**Background**

Pilots who fly camera quadcopters by video link build them from parts and crash them often. We are a small specialist maker selling through dealers. We need a bare frame kit for 3.5-inch propellers. Buyers fit their own motors, electronics, camera and battery. Dealers want few kinds of spare on the shelf. It is a premium product: low mass and quick repair matter more than cost, but it must still earn its price at 500 kits a year.

**Goals**

- Take-off mass under 250 g with 175 g of buyer's equipment, including a 65 g battery. That leaves 75 g for the frame.
- Loaded centre of mass within 5 mm, fore and aft, of the thrust centre.
- A broken arm is changed at the field with one hex key, leaving the electronics and the other arms in place.
- The battery goes on and off by hand.

**Constraints**

- Propellers: 88.9 mm across, at least 3 mm clear of each other and of the battery, with all play taken up.
- Motors: up to 23 mm across, four M2 screws on 9 to 12 mm circles, a shaft clip needing a 5 mm hole. Thrust is 4.5 N each.
- Controller: M2 holes on a 25.5 mm square.
- Video unit: 33.5 mm square, 15 mm tall, the same hole square.
- Camera: 20 mm wide, in soft mounts sold separately.
- Battery: 60 x 30 x 30 mm, up to 100 g, held against a 10 g pull.
- Crashes: 200 N rearward on the nose (0.25 kg stopped at 800 m/s²), and 50 N sideways at a motor.
- Use: outdoors, on damp grass and grit, with constant rotor vibration.

---

## What the crashes and the 75 g ask for

In flight the loads are small: 4.5 N at each motor. Crashes size the frame. A 250 g aircraft stopped at 800 m/s² puts 200 N on the nose, 100 N on each side of a two-sided guard. The battery pulls 0.1 kg x 10 g = 10 N.

Below, x runs across, y rearward and z up from the floor's underside.

## Where the battery sits among the propellers

| Choice | Taken | Rejected, and why |
|---|---|---|
| Levels | Arms directly under the battery deck, electronics hung below | Electronics above the arms: the clamp plate, 18 mm bay and lid put the pack 22 mm above the arms instead of 2 mm, far from the propeller plane |
| Rotor plan | 130 mm across the front, 120 mm across the rear, 94 mm front to rear | A 111 mm square: clears the pack at the same 157 mm diagonal, but leaves only 22 mm between the front propellers for a 20 mm camera and its guard |
| Arms | Four separate, identical | One plate with four arms: a single break scraps a piece about 156 x 114 mm |
| Arm fixing | One screw and a shared lock | Two screws an arm: eight in all against six, and two to draw at the field |
| Nose guard | Two metal halves | 2 mm carbon sides: too thin for an M3 thread in the edge |

The pack's middle goes at y = -4 mm, close to the thrust centre at -2.1 mm. Its rear corners then clear the rear propellers by 4.5 mm.

A strap alone would not keep it there, and 2 mm of sideways slip would leave at most 2.7 mm. Five round stops therefore stand 4 mm above the deck: two on each side, 0.2 mm from the pack, and one touching its rear. With 0.1 mm of play in each stop's hole, the pack can skew until one rear corner has moved 0.5 mm out and the other 0.5 mm back. Both taken at one corner would leave 3.9 mm, or 3.3 mm with the loosest arm.

The strap's cords rise through the deck 2.6 mm outside the pack, which would pinch them if they rose under its edges. A separate 3 mm hole lets a key reach each rear controller screw.

## One screw, but no swinging arm

At 0.4 N m an M3 screw clamps with about 0.4 / (0.2 x 0.003) = 670 N. With friction of 0.2 on two faces at 3 mm radius, that resists 0.8 N m. A 50 N side knock at 56.5 mm gives 2.8 N m, so the arm would swing.

Each root therefore ends in a 6 mm tongue in a socket of a central lock. The tongue bears 9.3 mm behind the screw, so the lock sees about 2,825 / 9.3 = 300 N, friction ignored. Its weakest place is the 4.7 mm web between the front sockets: about 1,050 N mm / 7.2 mm³, plus 30 MPa of tension, makes 175 MPa. The carbon stands some 600 MPa.

The lock is 2 mm thick in a 3 mm arm layer, so the clamp presses on the arms alone. Tongue and socket have 0.05 mm a side, with every flank held to ±0.025 mm. Any arm fits any socket.

The arms are 3 mm thick. With 51.5 mm free and the neck's 8.2 mm width, thrust bends one 4.5 x 51.5³ / (3 x 60,000 x 18.5) = 0.2 mm. A 2 mm arm would bend 0.6 mm.

## A bay 18 mm high

Two 23 mm posts set the height. After the arm layer and mid plate, 18 mm is left, or 16.9 mm under the nut flanges, for the 15 mm video unit. The controller hangs on four M2 x 14 screws, ahead of the video unit. The video unit clears the posts by 1 mm; its slots let a smaller one slide back 1.5 mm.

## A nose that takes the hit

The cage halves are 7075, 4.7 mm thick, pocketed to a 2 mm web behind a full-thickness front rail. The thickness admits M3 threads on edge, with 0.85 mm of wall each side. Two crossbars hold the halves 21 mm apart, since a 20 mm gap would leave the camera no play in its soft mounts.

Most of the knock, some 150 N, passes into the deck through a neck 13 mm wide, narrow so that a key reaches the front controller screws. Bending out of its plane governs there: an estimated 250 MPa, still to be tested.

## Cut from stock, at 500 kits

Five hundred kits need 2,000 arms and 500 of each plate. Moulds and dies would not pay, and a router cuts any flat outline without tooling.

| Piece | Material | Process, and what it asks |
|---|---|---|
| Arms | T700 carbon/epoxy, 3 mm | Routed; rounded inside corners |
| Top, mid and bottom plates, arm lock | T700 carbon/epoxy, 2 mm | Routed; top plate and lock also countersunk |
| Cage halves | 7075-T6, anodised | Milled from the outer face, tapped on edge; inside corners at least 1.8 mm radius |
| Posts, crossbars, battery stops | 7075-T6, anodised | Turned and tapped; crossbars knurled |

Bought parts are steel screws, six M3 press nuts, M2 lock nuts, and a 15 mm hook-and-loop strap on elastic cords. The box is also to hold a double-ended hex key, 2 mm and 1.5 mm, and sixteen M2 x 5 cap screws that replace the motors' own; neither is in the model yet. Arm screws and the posts' upper screws are countersunk, so no head stands under the pack.

## Leads beside conducting carbon

The kit has no wiring. Motor leads run along the arms under tape, and the camera cable runs forward through the bay. Carbon conducts and its routed edges are sharp, so leads need tape or sleeve at every edge. The controller needs its own insulating grommets.

## Building it, and changing an arm

1. Press the nuts into the mid plate from below; fit the controller screws and the lock.
2. Screw the battery stops to the loose deck from below, then thread the strap's cords through it and knot them.
3. Seat one arm, lay on the deck and drive that screw. Slide in the others, driving each screw in turn.
4. Join the cage halves and screw them under the deck.
5. Add the posts, then the bottom plate.

Screws into press nuts, cage halves, posts, crossbars and battery stops get medium thread locker against vibration. To change an arm, the pilot removes the battery, takes the motor off with the key's 1.5 mm end, frees its leads, draws the arm's one screw with the 2 mm end and slides the arm out. Four screws open the bay.

## Check against the brief

| Target | Verdict |
|---|---|
| Frame within 75 g, take-off under 250 g | To be tested: estimated 67 g, so 242 g in the air. With the 100 g pack it is 277 g |
| Balance within 5 mm | To be tested: estimated 3.3 mm ahead |
| Propellers 3 mm clear | Not shown. Between propellers: 5.1 mm front to rear, about 3.3 mm with the loosest tongues and the motors shifted in their slots, if the press nuts sit true. Battery: 3.3 mm with the pack hard against its stops and the loosest arm; the stops' hold is to be tested. A nut 0.1 mm out across its arm moves the motor 0.1 x 65.8 / 9.3 = 0.7 mm, so the nut holes still need a place tolerance |
| Arm change, few spares | Met once the key and cap screws are on the parts list: the kit's double-ended hex key draws the arm's one screw with its 2 mm end and the motor's M2 screws with its 1.5 mm end; a plain 2 mm key would leave the motor on. One kind of arm serves all four corners |
| Battery by hand, 10 g pull | By hand: met. Strap and knots: to be tested at 15 N a cord, 5 N from the pack and the rest from stretch |
| Motor, controller and camera fits | Motor and controller: met, with slots for 9 to 12 mm circles, a 5 mm bore and a 25.5 mm square; a 23 mm motor's side stands 45 mm from the arm's screw. Camera: 0.5 mm of play a side in the 21 mm gap; to be tested in its mounts |
| Video unit | Met: 16.9 mm of height; it overhangs the floor by 1.45 mm a side |
| 4.5 N thrust | Met: 4.5 x 51.5 / 12.3 = 19 MPa against some 600, with 0.2 mm of bending |
| 50 N side knock | Lock 175 MPa by sum; to be tested |
| 200 N nose knock | To be tested, at the deck's neck and the cage lugs |
| Outdoor use and vibration | To be tested |
| Cost at 500 a year | Not costed; needs makers' quotes for every piece |

These weak spots stay open:

- The countersinks leave only 0.5 mm of sheet under the cone. A pull-through test must show whether the sheet has to be thicker.
- The deck has one strap and no grip pad. Under a slack strap the pack could climb over the 4 mm stops, and blades could then cut it and start a fire. A hard knock can also press a stop into the pack, so the pilot must look it over after a crash. The deck needs a grip pad and taller, soft-capped stops before release.
- The cords may still chafe at their holes, and a parted cord could drop the pack in flight. Smooth liners in the holes, or a second strap, must be added.
- No camera can be fixed until its soft mounts are bought.

design.py (build123d, millimetres) builds the pieces and their assembly, and ends with product, the parts list, where each made piece names the folder of its shop programs. Its other words: bodies: what moves as one, the first standing still; joins: how the copies of a body hold; joints: a tree, each at 0 in the pose drawn; order: each copy with the way it comes from, and how far; show: about six seconds of the product at work; flexes: a piece that bends as the hinge; slings: cloth or cord fast to two bodies; in_place: wound, tied or threaded where it sits; carries: the load of its use; yearly: how many are made in a year; spec: the ratings, loads, sizes and flows of such a product; tools: tool points with their payload; tolerances: datums, sizes and fits that matter, by piece.

FILE: design.py
"""Inverted 3.5-inch FPV quadcopter frame: battery deck on top, arms under it, electronics bay below.

The nose points to -y and the aircraft's left is +x. Motors, boards, camera and battery are the buyer's.
"""
from math import cos, radians, sin, tan

from build123d import *


# ---------------------------------------------------------------- stock and fasteners
PLATE_T = 2.0
ARM_T = 3.0
M3, M3_PITCH, M3_CLEAR = 3.0, 0.5, 3.2
M2, M2_PITCH, M2_CLEAR = 2.0, 0.4, 2.2
FLAT_HEAD_D, FLAT_HEAD_H = 6.0, 1.7    # DIN 7991 M3: a 90 degree cone under a short round rim
SINK_D, SINK_HOLE = M3 + 2 * FLAT_HEAD_H, 3.4   # takes the head with its rim, flush under the battery
BUTTON_M3 = (5.7, 1.65, 2.0)           # ISO 7380: head diameter, head height, key
BUTTON_M2 = (3.5, 1.1, 1.3)
ARM_SCREW_L, SHORT_SCREW_L, STUD_L, BAR_SCREW_L = 8.0, 5.0, 14.0, 6.0
PRESS_NUT = (5.6, 1.1, 4.4, 1.9)       # flange diameter and height, knurled shank diameter and length
NUT_SEAT = 4.2

# ---------------------------------------------------------------- levels, from the underside of the bottom plate
POST_L = 23.0
Z_BAY = PLATE_T
Z_TOP = Z_BAY + POST_L
Z_ARM = Z_TOP - ARM_T
Z_MID = Z_ARM - PLATE_T
Z_DECK = Z_TOP + PLATE_T
FOOT = BUTTON_M3[1]                    # the frame stands on four screw heads

# ---------------------------------------------------------------- plan of the left side
FRONT_ARM = (13.0, -27.0, -23.0)       # clamp screw x, y and the arm's angle
REAR_ARM = (18.2, 7.0, 42.0)
POST = (11.0, 33.5)
LOCK_SCREWS = [(0, -17.5), (0, -3.5)]  # their two cones locate and clock the lock
BOARD_PITCH = 25.5                     # M2 square of flight controllers and video units
CONTROLLER_Y = FRONT_ARM[1]
VIDEO_Y, VIDEO_SLIDE = 13.5, 1.5       # a 33.5 mm unit clears the standoffs by 1 mm, and a smaller one can slide back
CORD_HOLE, CORD_HOLE_D = (18.5, -15.0), 4.5   # the cords rise clear of the pack's sides
KEY_HOLE_D = 3.0                       # over each rear stud, for its key
STOP_D, STOP_H, STOP_ROUND = 4.0, BAR_SCREW_L - PLATE_T, 0.5   # battery stops: the screw ends flush
SIDE_STOPS, REAR_STOP = [(17.2, -5.0), (17.2, 19.5)], (0, 28.0)   # 0.2 mm beside the pack, and touching its rear
CORD_CHAMFER = 0.5                     # on both faces, where the cords bear
CAGE_GAP, CAGE_T = 21.0, 4.7           # the gap is the crossbars' length
LUG = (CAGE_GAP / 2 + CAGE_T / 2, -46.5)

# ---------------------------------------------------------------- plates: half widths and ends
DECK_FRONT, CAGE_EAR_X, NECK_X, DECK_X, CORD_EAR_X, TAIL_X = -50.5, 16.8, 6.5, 17.7, 22.2, 20.0
EAR, POST_EAR = 5.0, 4.7               # laminate round a rear clamp screw, and round a standoff's screw
CHEVRON_X, CHEVRON_PITCH = (2.7, 9.2), 16.0
MID_FRONT, MID_X = -42.5, 17.0
WAIST_X, FLOOR_X = 10.5, 15.3

# ---------------------------------------------------------------- arm, from its clamp screw outward
ARM_REACH = 56.5                       # to the rotor axis
ROOT_W, NECK_W, TAPER_START = 9.2, 8.2, 5.0
ROOT_HOLE = 3.1                        # close on the M3 screw
TONGUE_W, TONGUE_END, TONGUE_START, SHOULDER, TONGUE_R = 6.0, -10.5, -4.5, -2.5, 1.2   # the root's tongue
MOTOR_BORE = 5.0                       # clears the rotor's shaft clip
MOTOR_PCD = (9.0, 12.0)                # M2 bolt circles of 13xx to 18xx motors
MOTOR_SLOT_ANGLE = 45.0
PAD = [(-10, NECK_W / 2, 8), (-4.7, 9.5, 4), (0, 7, 2), (4.7, 9.5, 4.5), (13.5, 2, 1.5)]   # four lobes and a bumper, about the rotor axis

# ---------------------------------------------------------------- arm lock: a socket for each tongue
LOCK_PLAY, END_PLAY = 0.05, 0.2        # a side, and at the tongue's end: any arm slides into any socket
FLANK_TOL = LOCK_PLAY / 2              # plus or minus, on each flank of a tongue and of a socket
JAW_END, JAW_W, JAW_R = -5.5, 2.8, 1.0   # the jaws' round tips lead the tongue in
LOCK_WAIST, LOCK_BAY = (8.5, -13.0), 0.0   # the waist clears the rear studs and the cords

# ---------------------------------------------------------------- cage half: (y, z, corner radius)
WEB_T, CAGE_CHAMFER = 2.0, 0.3
CAGE_R = 1.8                           # smallest inside corner
NOSE_Y, LUG_END = -78.2, LUG[1] + 3.0
LUG_T = SHORT_SCREW_L - PLATE_T        # one diameter of thread, and the screw ends flush
LUG_LOW, LUG_HIGH = Z_BAY + LUG_T, Z_TOP - LUG_T
CAGE_OUTLINE = [
    (NOSE_Y, 14.5, 0.6), (-57, Z_BAY, 1), (LUG_END, Z_BAY, 0.5), (LUG_END, LUG_LOW, 0.5), (-51, LUG_LOW, 4), (-54, 10, 8),
    (-54, 17, 8), (-52, LUG_HIGH, 4), (LUG_END, LUG_HIGH, 0.5), (LUG_END, Z_TOP, 0.5), (-52.6, Z_TOP, CAGE_R),
    (-52.6, 33, 10), (-50.6, 40.4, 1.5), (-61.3, 44.2, CAGE_R), (-61.3, 45.9, 0.6), (-62.6, 47.1, 0.6), (-64.8, 45.2, 1),
    (-70.8, 39.3, 0.6), (NOSE_Y, 22.5, 0.6)]
CAMERA_WINDOW = [(-75.5, 16.3, 3), (-63.7, 9.4, 2.5), (-55.3, 30.2, 3), (-57.8, 36.2, 5), (-64.4, 40.4, 2.5), (-68.2, 37, 6), (-75.5, 21.8, 6)]
GUSSET_WINDOW = [(-63.3, 7.7, CAGE_R), (-55.8, 3.3, CAGE_R), (-55.8, 21, CAGE_R)]
COVE_CENTRE, COVE_ARC, COVE_R = (-41.0, 13.5), 15.0, 3.0   # the web sweeps up into the rear bow
BOW_Y = COVE_CENTRE[0] - COVE_ARC
RAIL_Y = NOSE_Y + 2.0                  # back of the front rail
CAGE_POCKET = [(RAIL_Y, 15.6, 2), (BOW_Y, 3.6, 2), (BOW_Y, COVE_CENTRE[1], 0), (-46, 20, 0), (-46, 50, 0), (-55.8, 50, 0), (-69.1, 38.2, 2), (RAIL_Y, 22, 2)]
BARS = [(-62, 41.7), (-54.5, 36.5)]
TIE_HOLE, TIE_HOLE_D = (-53.3, 39.3), 1.6

# ---------------------------------------------------------------- standoffs
POST_D, POST_THREAD = 4.5, 6.0         # thread depth
BAR_D, BAR_THREAD = 3.5, 5.5           # thread depth
KNURL_TEETH, KNURL_ROWS, KNURL_L, KNURL_DEPTH = 10, 9, 2.0, 0.1   # diamonds round and along a crossbar, their length and depth; a little coarse
END_CHAMFER, LEAD_IN = 0.1, 0.3
RUN_OUT = 3                            # pitches of drilled hole past a blind thread

# ---------------------------------------------------------------- battery strap, lying back on its elastic cords
CORD_D, BAND_T, TAPE_T = 1.8, 2.6, 0.5
CORD_Z = Z_ARM + 1.8                   # the cords leave sideways under the deck
STRAP_SWING = 80                       # degrees from lying back to leaning forward; half way it stands upright
KNOT_D = 2.4                           # a knot follows these points
KNOT = [(23.5, -16.8, 23.9), (23.5, -14, 23.9), (23.5, -11.3, 25.4), (23.5, -11.6, 28), (23.6, -14.3, 28.4), (24.7, -16.3, 27), (25.8, -17.6, 25.2),
        (25.2, -19.8, 24.4), (23.7, -20.6, 25.6), (23.5, -19.3, 27.4)]
BAND = [((-20.5, -14, 46.5), (-21, -4, 34.5)), ((-17.5, -8.5, 49), (-18.5, -0.5, 35)), ((-13, -4, 51), (-14.5, 2, 35.5)),
        ((-6.5, -1, 52), (-8.5, 3, 36)), ((0, -2, 50.5), (-3, 3.5, 35.5)), ((7, -5.5, 46), (2, 3.5, 34.5)),
        ((14.5, -9, 41.5), (7.5, 1.5, 34)), ((22, -13.5, 35.5), (13, -2, 33))]   # front and rear edge
OUTER_TAPE = [((-3, -0.5, 50), (-5, 3.5, 38)), ((3.5, -2.5, 49.5), (0, 4.5, 38.5)), ((9.5, -5, 46.5), (5, 4, 37.5)), ((15.5, -7.5, 43.5), (9.5, 3, 37)),
              ((21.5, -10, 40), (14, 1, 36)), ((25, -12, 35), (17.5, -1, 33))]
CORDS_LEFT = [[(17, -14.8, 30), (16.2, -12, 33), (16.4, -8, 35.6)], [(18.3, -13.2, 29.7), (17.7, -10.6, 32.4), (18, -7, 35.2)]]
CORDS_RIGHT = [[(-18.9, -14.5, 32), (-19.1, -12, 37), (-20.5, -10.5, 41.5)], [(-17.7, -12.7, 32), (-18.4, -10, 36), (-20.4, -7.8, 40)]]
TAB_ROOT, TAB_WAY, TAB_W = (-2.2, 0.3, 50.3), (-0.1, 0.33, -0.94), 13.5
TAB_LOOP = [[(0, 1), (0.5, -3), (1.5, -6.5), (3, -10.5), (2.7, -15.5), (-1.7, -24)], [(-1.7, -24), (-2, -17.5), (-3, -11), (-2.2, -5.5), (0, 1)]]
TAB_EYE = [[(-0.3, -2), (0.9, -6.5), (2.5, -10.5), (2.2, -15.3), (-1.3, -22.3)], [(-1.3, -22.3), (-1.5, -17.5), (-2.5, -11), (-1.7, -5.6), (-0.3, -2)]]


def on_arm(arm, along, across, radius=0):
    """A corner given in an arm's own directions, in the frame's plan."""
    x, y, angle = arm
    c, s = cos(radians(angle)), sin(radians(angle))
    return (x + along * c - across * s, y + along * s + across * c, radius)


def at_x(arm, x, across, radius):
    """The corner where a line that runs beside an arm's axis reaches x."""
    x0, y0, _ = on_arm(arm, 0, across)
    return (x, y0 + (x - x0) * tan(radians(arm[2])), radius)


def both_sides(half):
    """The corners of a whole outline from those of its left half."""
    return half + [(-x, y, r) for x, y, r in reversed(half) if x]


def pair(*spots):
    return [(side * x, y) for x, y, *_ in spots for side in (1, -1)]


def board_holes(y):
    return pair((BOARD_PITCH / 2, y - BOARD_PITCH / 2), (BOARD_PITCH / 2, y + BOARD_PITCH / 2))


def rounded(corners):
    """A face from corners (x, y, radius)."""
    with BuildSketch(mode=Mode.PRIVATE) as sketch:
        with BuildLine():
            FilletPolyline([c[:2] for c in corners], radius=[c[2] for c in corners], close=True)
        make_face()
    face = sketch.face()
    return face if face.normal_at().Z > 0 else -face


# ---------------------------------------------------------------- outlines: (x, y, corner radius)
ARM_SIDE = [(TONGUE_END, TONGUE_W / 2, TONGUE_R), (TONGUE_START, TONGUE_W / 2, 2), (SHOULDER, ROOT_W / 2, 2), (TAPER_START, ROOT_W / 2, 100),
            *[(ARM_REACH + x, y, r) for x, y, r in PAD]]
ARM_OUTLINE = ARM_SIDE + [(x, -y, r) for x, y, r in reversed(ARM_SIDE)]

TOP_OUTLINE = both_sides([
    (0, LUG[1], 10), (10.5, DECK_FRONT, 5), (CAGE_EAR_X, DECK_FRONT, 3.8), (CAGE_EAR_X, -43, 3),                  # ear on the cage
    (NECK_X, -42, 3.5), (NECK_X, -33, 3.5), (18.5, -32, 4.5), (CORD_EAR_X, -21, 5), (CORD_EAR_X, -8, 4),                                  # neck, and front arm's clamp
    at_x(REAR_ARM, DECK_X, -EAR, 3), on_arm(REAR_ARM, EAR, -EAR, 4.8), on_arm(REAR_ARM, EAR, 2.8, 3),           # rear arm's clamp
    (TAIL_X, 23, 3), (POST[0] + POST_EAR, 30.5, 6),                                          # tail
    (POST[0] + POST_EAR, POST[1] + POST_EAR, 4.5), (8.5, POST[1] + POST_EAR, 6), (0, 34, 10)])                    # ear on the standoff
TEARDROP = both_sides([(0, -19, 1.2), (4.5, -5.5, 3)])   # its point is blunted for the cutter of the other windows
CHEVRON = [(CHEVRON_X[0], -0.5, 1.5), (CHEVRON_X[1], 6, 2), (CHEVRON_X[1], 13.5, 1.3), (CHEVRON_X[0], 7, 2)]
CHEVRONS = [[(side * x, y + row * CHEVRON_PITCH, r) for x, y, r in CHEVRON] for row in (0, 1) for side in (1, -1)]

MID_OUTLINE = both_sides([
    (0, -32, 6), (9.5, -37, 4),                                                                                   # front bay
    (10, MID_FRONT, 2.4), (15.5, MID_FRONT, 2.6), (15, -35, 6), (DECK_X, -30, 6), (MID_X, -20, 30),               # stud's ear, and front arm's clamp
    at_x(REAR_ARM, MID_X, -EAR, 3), on_arm(REAR_ARM, ROOT_W / 2, -EAR, 4.5),                                      # rear arm's clamp
    on_arm(REAR_ARM, ROOT_W / 2, ROOT_W / 2, 4.5), at_x(REAR_ARM, 0, ROOT_W / 2, 12)])                            # rear bay

SOCKET, SOCKET_END = TONGUE_W / 2 + LOCK_PLAY, TONGUE_END - END_PLAY
JAWS = [(JAW_END, -SOCKET - JAW_W, JAW_R), (JAW_END, -SOCKET, JAW_R), (SOCKET_END, -SOCKET, TONGUE_R),
        (SOCKET_END, SOCKET, TONGUE_R), (JAW_END, SOCKET, JAW_R), (JAW_END, SOCKET + JAW_W, JAW_R)]
LOCK_OUTLINE = both_sides([*[on_arm(FRONT_ARM, *corner) for corner in JAWS], (*LOCK_WAIST, 4),
                           *[on_arm(REAR_ARM, *corner) for corner in JAWS], (0, LOCK_BAY, 8)])

BOTTOM_OUTLINE = both_sides([
    (0, -57.5, 60), (14.5, -58, 3), (CAGE_EAR_X, -45, 5),                                                         # nose, under the cage
    (WAIST_X, -35, 12), (WAIST_X, -10.5, 15),                                                                     # waist, under the controller
    (FLOOR_X, -2.5, 6), (FLOOR_X, 37.5, 3.5), (0, 36.5, 40)])                                                     # floor of the video unit
NOSE_WINDOW = both_sides([(0, -29.5, 2), (8, -52, 2)])

ARM_SCREWS = pair(FRONT_ARM, REAR_ARM)
STUDS = board_holes(CONTROLLER_Y)
STOPS = [REAR_STOP, *pair(*SIDE_STOPS)]
PRESS_NUTS = ARM_SCREWS + LOCK_SCREWS


# ---------------------------------------------------------------- carbon pieces
def make_arm():
    with BuildPart() as arm:
        with BuildSketch():
            add(rounded(ARM_OUTLINE))
            with Locations((ARM_REACH, 0)):
                Circle(MOTOR_BORE / 2, mode=Mode.SUBTRACT)
                with PolarLocations(sum(MOTOR_PCD) / 4, 4, start_angle=MOTOR_SLOT_ANGLE):
                    SlotCenterToCenter((MOTOR_PCD[1] - MOTOR_PCD[0]) / 2, M2_CLEAR, mode=Mode.SUBTRACT)
        extrude(amount=ARM_T)
        with Locations((0, 0, ARM_T)):
            CounterSinkHole(ROOT_HOLE / 2, ROOT_HOLE / 2 + LEAD_IN, counter_sink_angle=90)
    return arm.part


def make_top_plate():
    with BuildPart() as plate:
        with BuildSketch():
            add(rounded(TOP_OUTLINE))
            add([rounded(window) for window in (TEARDROP, *CHEVRONS)], mode=Mode.SUBTRACT)
        extrude(amount=PLATE_T)
        with Locations(Plane.XY.offset(PLATE_T)):
            with Locations(*ARM_SCREWS, *pair(POST)):
                CounterSinkHole(SINK_HOLE / 2, SINK_D / 2, counter_sink_angle=90)
            with Locations(*pair(LUG)):
                Hole(M3_CLEAR / 2)
            with Locations(*STOPS):
                Hole(M2_CLEAR / 2)
            with Locations(*STUDS[2:]):
                Hole(KEY_HOLE_D / 2)
            with Locations(*pair(CORD_HOLE)):
                Hole(CORD_HOLE_D / 2)
        chamfer(plate.edges(Select.LAST).filter_by(GeomType.CIRCLE), CORD_CHAMFER)
    return plate.part


def make_mid_plate():
    with BuildPart() as plate:
        with BuildSketch():
            add(rounded(MID_OUTLINE))
        extrude(amount=PLATE_T)
        with Locations(*PRESS_NUTS):
            Hole(NUT_SEAT / 2)
        with Locations(*STUDS):
            Hole(M2_CLEAR / 2)
    return plate.part


def make_arm_lock():
    with BuildPart() as lock:
        with BuildSketch():
            add(rounded(LOCK_OUTLINE))
        extrude(amount=PLATE_T)
        with Locations(Plane.XY.offset(PLATE_T)), Locations(*LOCK_SCREWS):
            CounterSinkHole(SINK_HOLE / 2, SINK_D / 2, counter_sink_angle=90)
    return lock.part


def make_bottom_plate():
    with BuildPart() as plate:
        with BuildSketch():
            add(rounded(BOTTOM_OUTLINE))
            add([rounded(window) for window in (NOSE_WINDOW, *CHEVRONS)], mode=Mode.SUBTRACT)
            with Locations(*board_holes(VIDEO_Y + VIDEO_SLIDE / 2)):
                SlotCenterToCenter(VIDEO_SLIDE, M2_CLEAR, rotation=90, mode=Mode.SUBTRACT)
        extrude(amount=PLATE_T)
        with Locations(*pair(LUG, POST)):
            Hole(M3_CLEAR / 2)
    return plate.part


# ---------------------------------------------------------------- aluminium pieces
def make_cage_left():
    """Lies on its inner face: X is the frame's y, Y the frame's z."""
    with BuildPart(mode=Mode.PRIVATE) as pocket:
        with BuildSketch(Plane.XY.offset(WEB_T)):
            add(rounded(CAGE_POCKET))
        extrude(amount=CAGE_T)
        with BuildSketch(Plane((*COVE_CENTRE, 0), x_dir=(-1, 0, 0), z_dir=(0, 1, 0))):
            Rectangle(COVE_ARC + COVE_R, 2 * CAGE_T, align=(Align.MIN, Align.MIN))
            with Locations((COVE_ARC + COVE_R, WEB_T + COVE_R)):
                Circle(COVE_R, mode=Mode.SUBTRACT)
        revolve(axis=Axis((*COVE_CENTRE, 0), (0, 0, -1)), revolution_arc=90, mode=Mode.SUBTRACT)
    with BuildPart() as cage:
        with BuildSketch():
            add(rounded(CAGE_OUTLINE))
        extrude(amount=CAGE_T)
        chamfer(cage.edges().group_by(Axis.Z)[-1], CAGE_CHAMFER)
        add(pocket.part, mode=Mode.SUBTRACT)
        with BuildSketch():
            add([rounded(CAMERA_WINDOW), rounded(GUSSET_WINDOW)])
        extrude(amount=CAGE_T, mode=Mode.SUBTRACT)
        with Locations(*BARS):
            Hole(M2_CLEAR / 2)
        with Locations(TIE_HOLE):
            Hole(TIE_HOLE_D / 2)
        with Locations(Plane((LUG[1], Z_TOP, CAGE_T / 2), z_dir=(0, 1, 0))):
            Hole(M3 / 2)               # tapped through both lugs
    return cage.part


def make_cage_right():
    with BuildPart() as cage:
        add(make_cage_left())
        mirror(about=Plane.YZ, mode=Mode.REPLACE)
    return cage.part


def spacer(diameter, length, thread, pitch, depth):
    """A round spacer tapped at both ends."""
    core, drilled = (thread - pitch) / 2, depth + RUN_OUT * pitch
    with BuildPart() as bar:
        Cylinder(diameter / 2, length, align=(Align.CENTER, Align.CENTER, Align.MIN))
        chamfer(bar.edges().filter_by(GeomType.CIRCLE), END_CHAMFER)
        for end in (Plane.XZ, Plane((0, 0, length), x_dir=(1, 0, 0), z_dir=(0, 1, 0))):
            with BuildSketch(end):
                Polygon((0, 0), (thread / 2, 0), (thread / 2, depth), (core, depth), (core, drilled),
                        (0, drilled + core / tan(radians(59))), align=None)
            revolve(axis=Axis.Z, mode=Mode.SUBTRACT)
    return bar.part


def make_rear_standoff():
    return spacer(POST_D, POST_L, M3, M3_PITCH, POST_THREAD)


def make_battery_stop():
    with BuildPart() as stop:
        Cylinder(STOP_D / 2, STOP_H, align=(Align.CENTER, Align.CENTER, Align.MIN))
        fillet(stop.edges().filter_by(GeomType.CIRCLE).sort_by(Axis.Z)[-1], STOP_ROUND)
        Hole(M2 / 2)                   # tapped through
    return stop.part


def make_crossbar():
    """Knurled DIN 82 RGV: staggered rings of sunk diamonds."""
    step, clear = 360 / KNURL_TEETH, 0.01
    width = BAR_D * tan(radians(step / 2))
    with BuildPart(mode=Mode.PRIVATE) as diamond:
        with BuildSketch(Plane.YZ.offset(BAR_D / 2 + clear)) as mouth:
            Polygon((width / 2, 0), (0, KNURL_L / 2), (-width / 2, 0), (0, -KNURL_L / 2), align=None)
        loft([mouth.sketch.face(), Vertex(BAR_D / 2 - KNURL_DEPTH, 0, 0)])
    with BuildPart() as bar:
        add(spacer(BAR_D, CAGE_GAP, M2, M2_PITCH, BAR_THREAD))
        with Locations(*[Location((0, 0, CAGE_GAP / 2 + ring * KNURL_L / 2), (0, 0, (k + ring / 2) * step))
                         for ring in range(1 - KNURL_ROWS, KNURL_ROWS) for k in range(KNURL_TEETH)]):
            add(diamond.part, mode=Mode.SUBTRACT)
    return bar.part


# ---------------------------------------------------------------- bought pieces
def button_screw(thread, length, head):
    diameter, height, key = head
    with BuildPart() as screw:
        with BuildSketch(Plane.XZ):
            with BuildLine():
                Polyline((0.65 * key, height), (0, height), (0, -length), (0.38 * thread, -length), (thread / 2, 0.12 * thread - length),
                         (thread / 2, 0), (diameter / 2, 0), (diameter / 2, 0.15 * height))
                RadiusArc((diameter / 2, 0.15 * height), (0.65 * key, height), -0.55 * diameter)
            make_face()
        revolve(axis=Axis.Z)
        with BuildSketch(Plane.XY.offset(height)):
            RegularPolygon(key / 2, 6, major_radius=False)
        extrude(amount=-0.65 * height, mode=Mode.SUBTRACT)
    return screw.part


def countersunk_screw(length):
    with BuildPart() as screw:
        with BuildSketch(Plane.XZ):
            Polygon((0, 0), (0, -length), (0.4 * M3, -length), (M3 / 2, 0.1 * M3 - length), (M3 / 2, -FLAT_HEAD_H),
                    (FLAT_HEAD_D / 2, (FLAT_HEAD_D - SINK_D) / 2), (FLAT_HEAD_D / 2, 0), align=None)
        revolve(axis=Axis.Z)
        with BuildSketch():
            RegularPolygon(BUTTON_M3[2] / 2, 6, major_radius=False)
        extrude(amount=-1.1, mode=Mode.SUBTRACT)
    return screw.part


def make_press_nut():
    # The shank's knurl is drawn plain
    flange_d, flange_h, shank_d, shank_l = PRESS_NUT
    with BuildPart() as nut:
        Cylinder(flange_d / 2, flange_h, align=(Align.CENTER, Align.CENTER, Align.MIN))
        Cylinder(shank_d / 2, shank_l, align=(Align.CENTER, Align.CENTER, Align.MAX))
        chamfer(nut.edges().filter_by(GeomType.CIRCLE).sort_by(Axis.Z)[0], LEAD_IN)
        Hole(M3 / 2)
    return nut.part


def make_stud_nut():
    with BuildPart() as nut:
        with BuildSketch():
            RegularPolygon(4.0 / 2, 6, major_radius=False)
        extrude(amount=1.6)
        with Locations((0, 0, 1.6)):
            Cone(3.8 / 2, 3.2 / 2, 0.6, align=(Align.CENTER, Align.CENTER, Align.MIN))
        Hole(M2 / 2)
    return nut.part


def tape_sections(rows, thickness):
    """Cross-sections of a tape that runs between a front and a rear edge."""
    middles = [(Vector(front) + Vector(rear)) / 2 for front, rear in rows]
    sections = []
    for k, (front, rear) in enumerate(rows):
        across = Vector(rear) - Vector(front)
        run = middles[min(k + 1, len(rows) - 1)] - middles[max(k - 1, 0)]
        plane = Plane(middles[k], x_dir=across, z_dir=across.cross(run).cross(across))
        sections.append(Face.make_rect(across.length, thickness, plane))
    return sections


def strap_cord(side, strands):
    """A doubled elastic cord: down through the deck, out sideways under it, and knotted at the side."""
    x, bend = side * CORD_HOLE[0], CORD_D
    with BuildPart() as cord:
        with BuildLine() as knot:
            Spline([(side * u, y, z) for u, y, z in KNOT])
        with BuildSketch(Plane(knot.line @ 0, z_dir=knot.line % 0)):
            Circle(KNOT_D / 2)
        sweep(path=knot.line)
        for strand, points in zip((-1, 1), strands):
            y = CORD_HOLE[1] + strand * (CORD_D / 2 + 0.1)
            start, turn, rise = (side * KNOT[0][0], y, CORD_Z), (x + side * bend, y, CORD_Z), (x, y, CORD_Z + bend)
            with BuildLine() as path:
                Line(start, turn)
                TangentArc(turn, rise, tangent=(-side, 0, 0))
                Line(rise, (x, y, Z_DECK))
                Spline((x, y, Z_DECK), *points, tangents=[(0, 0, 1), Vector(points[-1]) - Vector(points[-2])])
            with BuildSketch(Plane(start, z_dir=(-side, 0, 0))):
                Circle(CORD_D / 2)
            sweep(path=path.line)
    return cord.part


def make_left_cord():
    return strap_cord(1, CORDS_LEFT)


def make_right_cord():
    return strap_cord(-1, CORDS_RIGHT)


def make_strap_band():
    """Hook-and-loop band with its outer tape and pull tab; the cords are sewn into its ends."""
    way = Vector(TAB_WAY)
    with BuildPart() as band:
        loft(tape_sections(BAND, BAND_T))
        loft(tape_sections(OUTER_TAPE, TAPE_T))
        with BuildSketch(Plane(TAB_ROOT, x_dir=way.cross(Vector(1, 0, 0)).cross(way), z_dir=way)):
            for sides, mode in ((TAB_LOOP, Mode.ADD), (TAB_EYE, Mode.SUBTRACT)):
                with BuildLine():
                    for points in sides:
                        Spline(points)
                make_face(mode=mode)
        extrude(amount=TAB_W)
        add([make_left_cord(), make_right_cord()], mode=Mode.SUBTRACT)
    return band.part


def level(x, y, z, angle=0):
    return Location((x, y, FOOT + z), (0, 0, angle))


def under(x, y, z):
    return Location((x, y, FOOT + z), (180, 0, 0))


def sideways(x, y, z, side):
    """Z points outward on that side, Y up."""
    return Location(Plane((side * x, y, FOOT + z), x_dir=(0, side, 0), z_dir=(side, 0, 0)))


ARM_PLACES = [(side * x, y, angle if side > 0 else 180 - angle) for x, y, angle in (FRONT_ARM, REAR_ARM) for side in (1, -1)]

if __name__ == "__main__":
    arm, standoff, crossbar, battery_stop = make_arm(), make_rear_standoff(), make_crossbar(), make_battery_stop()
    arm_screw, flush_screw = countersunk_screw(ARM_SCREW_L), countersunk_screw(SHORT_SCREW_L)
    frame_screw = button_screw(M3, SHORT_SCREW_L, BUTTON_M3)
    stud, bar_screw = button_screw(M2, STUD_L, BUTTON_M2), button_screw(M2, BAR_SCREW_L, BUTTON_M2)
    press_nut, stud_nut = make_press_nut(), make_stud_nut()
    assembly = Compound(children=[
        level(0, 0, Z_MID) * make_mid_plate(),  # Mid plate-1
        level(0, 0, Z_ARM) * make_arm_lock(),  # Arm lock-1
        *[level(x, y, Z_ARM, angle) * arm for x, y, angle in ARM_PLACES],  # Arm
        level(0, 0, Z_TOP) * make_top_plate(),  # Top plate-1
        level(0, 0, 0) * make_bottom_plate(),  # Bottom plate-1
        sideways(CAGE_GAP / 2, 0, 0, 1) * make_cage_left(),  # Cage left-1
        sideways(CAGE_GAP / 2, 0, 0, -1) * make_cage_right(),  # Cage right-1
        *[sideways(-CAGE_GAP / 2, y, z, 1) * crossbar for y, z in BARS],  # Crossbar
        *[level(x, y, Z_BAY) * standoff for x, y in pair(POST)],  # Rear standoff
        *[level(x, y, Z_DECK) * battery_stop for x, y in STOPS],  # Battery stop
        *[under(x, y, Z_MID) * press_nut for x, y in PRESS_NUTS],  # Press nut
        *[level(x, y, Z_DECK) * arm_screw for x, y in ARM_SCREWS],  # Arm screw
        *[level(x, y, Z_DECK) * flush_screw for x, y in pair(POST)],  # Flush screw
        *[level(x, y, Z_ARM + PLATE_T) * flush_screw for x, y in LOCK_SCREWS],  # Flush screw
        *[level(x, y, Z_DECK) * frame_screw for x, y in pair(LUG)],  # Frame screw
        *[under(x, y, 0) * frame_screw for x, y in pair(LUG, POST)],  # Frame screw
        *[sideways(CAGE_GAP / 2 + WEB_T, y, z, side) * bar_screw for side in (1, -1) for y, z in BARS],  # Crossbar screw
        *[under(x, y, Z_TOP) * bar_screw for x, y in STOPS],  # Crossbar screw
        *[level(x, y, Z_ARM) * stud for x, y in STUDS],  # Controller stud
        *[under(x, y, Z_MID) * stud_nut for x, y in STUDS],  # Stud nut
        level(0, 0, 0) * make_strap_band(),  # Strap band-1
        level(0, 0, 0) * make_left_cord(),  # Left cord-1
        level(0, 0, 0) * make_right_cord(),  # Right cord-1
    ])

# The plates and arms are cut from the T700 carbon sheet that "stock" names, and are sized for it (60 GPa, 600 MPa).
CARBON = {"stock": "T700 carbon-fibre/epoxy sheet, twill faces", "material": "phenolic laminate", "finish": "#383836 plastic"}
ANODISED = {"material": "aluminium 7075-T6", "finish": "#1a1a1a anodised"}
BLACK = {"finish": "blackened steel"}
# The cords are rubber in a braided cover
STRAP = {"bought": "battery strap 15 mm, hook and loop on elastic cords", "material": "fabric", "finish": "black fabric"}
CORDS = ["Left cord-1", "Right cord-1"]
THRUST, BATTERY_KG = 4.5, 0.1          # newtons of one 1804 motor; a four-cell 850 mAh pack
BATTERY_Y = -4.0                       # middle of the 60 x 30 x 30 pack: against the rear stop, in balance, and 4.5 mm clear of the rear propellers
STRAP_PULL = 15                        # newtons at each cord hole: the stretched cord, and half the battery at 10 g
KNOCK = 100                            # newtons on each front rail: a 0.25 kg aircraft stopped at 800 m/s2


def m2_button(length):
    return {"bought": f"button head socket screw M2x{length:g}", "material": "steel", **BLACK,
            "threads": [{"male": True, "d": M2, "pitch": M2_PITCH, "from": [0, 0, 0], "to": [0, 0, -length]}]}


def m3_countersunk(length):
    return {"bought": f"DIN 7991 countersunk socket screw M3x{length:g}", "material": "steel", **BLACK,
            "threads": [{"male": True, "d": M3, "pitch": M3_PITCH, "from": [0, 0, -FLAT_HEAD_H], "to": [0, 0, -length]}]}


def copies(name, *numbers):
    return [f"{name}-{n}" for n in numbers]


UP, DOWN = [0, 0, 1], [0, 0, -1]
NUTS = copies("Press nut", *range(1, len(PRESS_NUTS) + 1))
ARM_STEPS = [step for k, (_, _, angle) in enumerate(ARM_PLACES, 1) for step in (
    {"put": [f"Arm-{k}"], "from": [cos(radians(angle)), sin(radians(angle)), 0], "travel": 30},
    {"put": [f"Arm screw-{k}"], "from": UP, "travel": 15})]
FLANK_MIDDLE = (SOCKET_END + JAW_END) / 2
TONGUE_FLANKS = [[FLANK_MIDDLE, side * TONGUE_W / 2, ARM_T / 2] for side in (1, -1)]
SOCKET_FLANKS = [[*on_arm(place, FLANK_MIDDLE, side * SOCKET)[:2], PLATE_T / 2] for place in ARM_PLACES for side in (1, -1)]

product = {
    "name": "Inverted 3.5-inch FPV quadcopter frame",
    "yearly": 500,
    "pieces": {
        "Arm": {"folder": "arm", **CARBON},
        "Top plate": {"folder": "top_plate", **CARBON},
        "Mid plate": {"folder": "mid_plate", **CARBON},
        "Arm lock": {"folder": "arm_lock", **CARBON},
        "Bottom plate": {"folder": "bottom_plate", **CARBON},
        "Cage left": {"folder": "cage_left", **ANODISED},
        "Cage right": {"folder": "cage_right", **ANODISED},
        "Crossbar": {"folder": "crossbar", **ANODISED},
        "Rear standoff": {"folder": "rear_standoff", **ANODISED},
        "Battery stop": {"folder": "battery_stop", **ANODISED},
        "Press nut": {"bought": "knurled press nut M3 for 2 mm laminate", "material": "steel", **BLACK,
                      "threads": [{"male": False, "d": M3, "pitch": M3_PITCH, "from": [0, 0, PRESS_NUT[1]], "to": [0, 0, -PRESS_NUT[3]]}]},
        "Arm screw": m3_countersunk(ARM_SCREW_L),
        "Flush screw": m3_countersunk(SHORT_SCREW_L),
        "Frame screw": {"bought": f"ISO7380 M3x{SHORT_SCREW_L:g}", **BLACK},
        "Crossbar screw": m2_button(BAR_SCREW_L),
        "Controller stud": m2_button(STUD_L),
        "Stud nut": {"bought": "ISO10511 M2", **BLACK},
        "Strap band": {**STRAP, "grams": 2.4},
        "Left cord": {**STRAP, "grams": 0.3},
        "Right cord": {**STRAP, "grams": 0.3},
    },
    "bodies": {"frame": [], "strap": ["Strap band-1"]},
    # A cord is not tied round the plate: its knot is a stopper, too thick for the hole
    "joins": [*[[nut, "Mid plate-1", "press"] for nut in NUTS],
              *[[cord, other, how] for cord in CORDS for other, how in (("Top plate-1", "tie"), ("Strap band-1", "sew"))]],
    "joints": [{"name": "strap", "type": "hinge", "on": "frame", "moves": "strap", "at": [0, CORD_HOLE[1], FOOT + Z_DECK], "axis": [1, 0, 0],
                "range": [0, STRAP_SWING], "flexes": CORDS[0]}],
    "slings": [[CORDS[1], "frame", "strap"]],
    "show": [{"move": {"strap": STRAP_SWING}, "seconds": 3}, {"move": {"strap": STRAP_SWING / 2}, "seconds": 1.5}, {"move": {"strap": 0}, "seconds": 1.5}],
    "tools": [{"on": "Top plate-1", "at": [0, BATTERY_Y, FOOT + Z_DECK], "payload_kg": BATTERY_KG}],
    "carries": [{"on": ["Top plate-1"], "newtons": 10}],   # the battery in a 10 g pull-out
    "spec": {
        "grams": 67,
        "mates": [["Mid plate-1", f"holes {BOARD_PITCH}"], ["Bottom plate-1", f"holes {BOARD_PITCH}"]],
        "loads": [{"on": f"Arm-{k}", "newtons": THRUST, "way": UP, "at": [*on_arm(place, ARM_REACH, 0)[:2], FOOT + Z_TOP]}
                  for k, place in enumerate(ARM_PLACES, 1)]
                 + [{"on": "Top plate-1", "newtons": STRAP_PULL, "way": UP, "at": [x, y, FOOT + Z_TOP]} for x, y in pair(CORD_HOLE)]
                 + [{"on": half, "newtons": KNOCK, "way": [0, 1, 0], "at": [x, NOSE_Y, FOOT + 20]}
                    for half, (x, _) in zip(("Cage left-1", "Cage right-1"), pair(LUG))]},
    "tolerances": {
        "Arm": {"general": "ISO 2768-mK", "datums": [[TAPER_START, 0, 0], [0, 0, ARM_T / 2], [ARM_REACH, 0, ARM_T / 2]],
                "features": [{"at": at, "place": FLANK_TOL} for at in TONGUE_FLANKS]},
        "Arm lock": {"general": "ISO 2768-mK", "datums": [[0, LOCK_WAIST[1], 0], *[[x, y, 0] for x, y in LOCK_SCREWS]],
                     "features": [{"at": at, "place": FLANK_TOL} for at in SOCKET_FLANKS]}},
    # Against the rotors' shaking, every screw that runs into a press nut, lug, spacer or stop goes in with medium-strength
    # thread locker, which is not listed as a join; the studs' nuts lock by their nylon insert
    # The countersunk screws take 0.4 N m.
    "order": [
        {"put": ["Mid plate-1"]},
        {"put": NUTS, "from": DOWN, "travel": 10},
        {"put": copies("Controller stud", 1, 2, 3, 4), "from": UP, "travel": 20},
        {"put": copies("Stud nut", 1, 2, 3, 4), "from": DOWN, "travel": 20},
        {"put": ["Arm lock-1"], "from": UP, "travel": 10},
        {"put": copies("Flush screw", 3, 4), "from": UP, "travel": 10},
        {"group": "deck", "steps": [   # the strap is one unit: its cords are threaded and knotted while the deck is open on both sides
            {"put": ["Top plate-1"]},
            {"put": copies("Battery stop", *range(1, len(STOPS) + 1)), "from": UP, "travel": 10},
            {"put": copies("Crossbar screw", 5, 6, 7, 8, 9), "from": DOWN, "travel": 12},
            {"put": ["Strap band-1", *CORDS], "in_place": "threaded"}]},
        # One hand holds each arm in its socket until the other has driven its screw. The deck is laid on the first arm,
        # and is fast with the first screw; the other arms slide in between the plates, as a spare does after a crash.
        ARM_STEPS[0],
        {"put": ["@deck"], "from": UP, "travel": 15},
        *ARM_STEPS[1:],
        {"group": "cage", "steps": [
            {"put": ["Cage right-1"]},
            {"put": copies("Crossbar", 1, 2), "from": [1, 0, 0], "travel": 10},
            {"put": copies("Crossbar screw", 3, 4), "from": [-1, 0, 0], "travel": 12},
            {"put": ["Cage left-1"], "from": [1, 0, 0], "travel": 10},
            {"put": copies("Crossbar screw", 1, 2), "from": [1, 0, 0], "travel": 12}]},
        {"put": ["@cage"], "from": [0, -1, 0], "travel": 20},
        {"put": copies("Frame screw", 1, 2), "from": UP, "travel": 25},
        {"put": copies("Rear standoff", 1, 2), "from": DOWN, "travel": 25},
        {"put": copies("Flush screw", 1, 2), "from": UP, "travel": 10},
        {"put": ["Bottom plate-1"], "from": DOWN, "travel": 15},
        {"put": copies("Frame screw", 3, 4, 5, 6), "from": DOWN, "travel": 10},
    ],
}
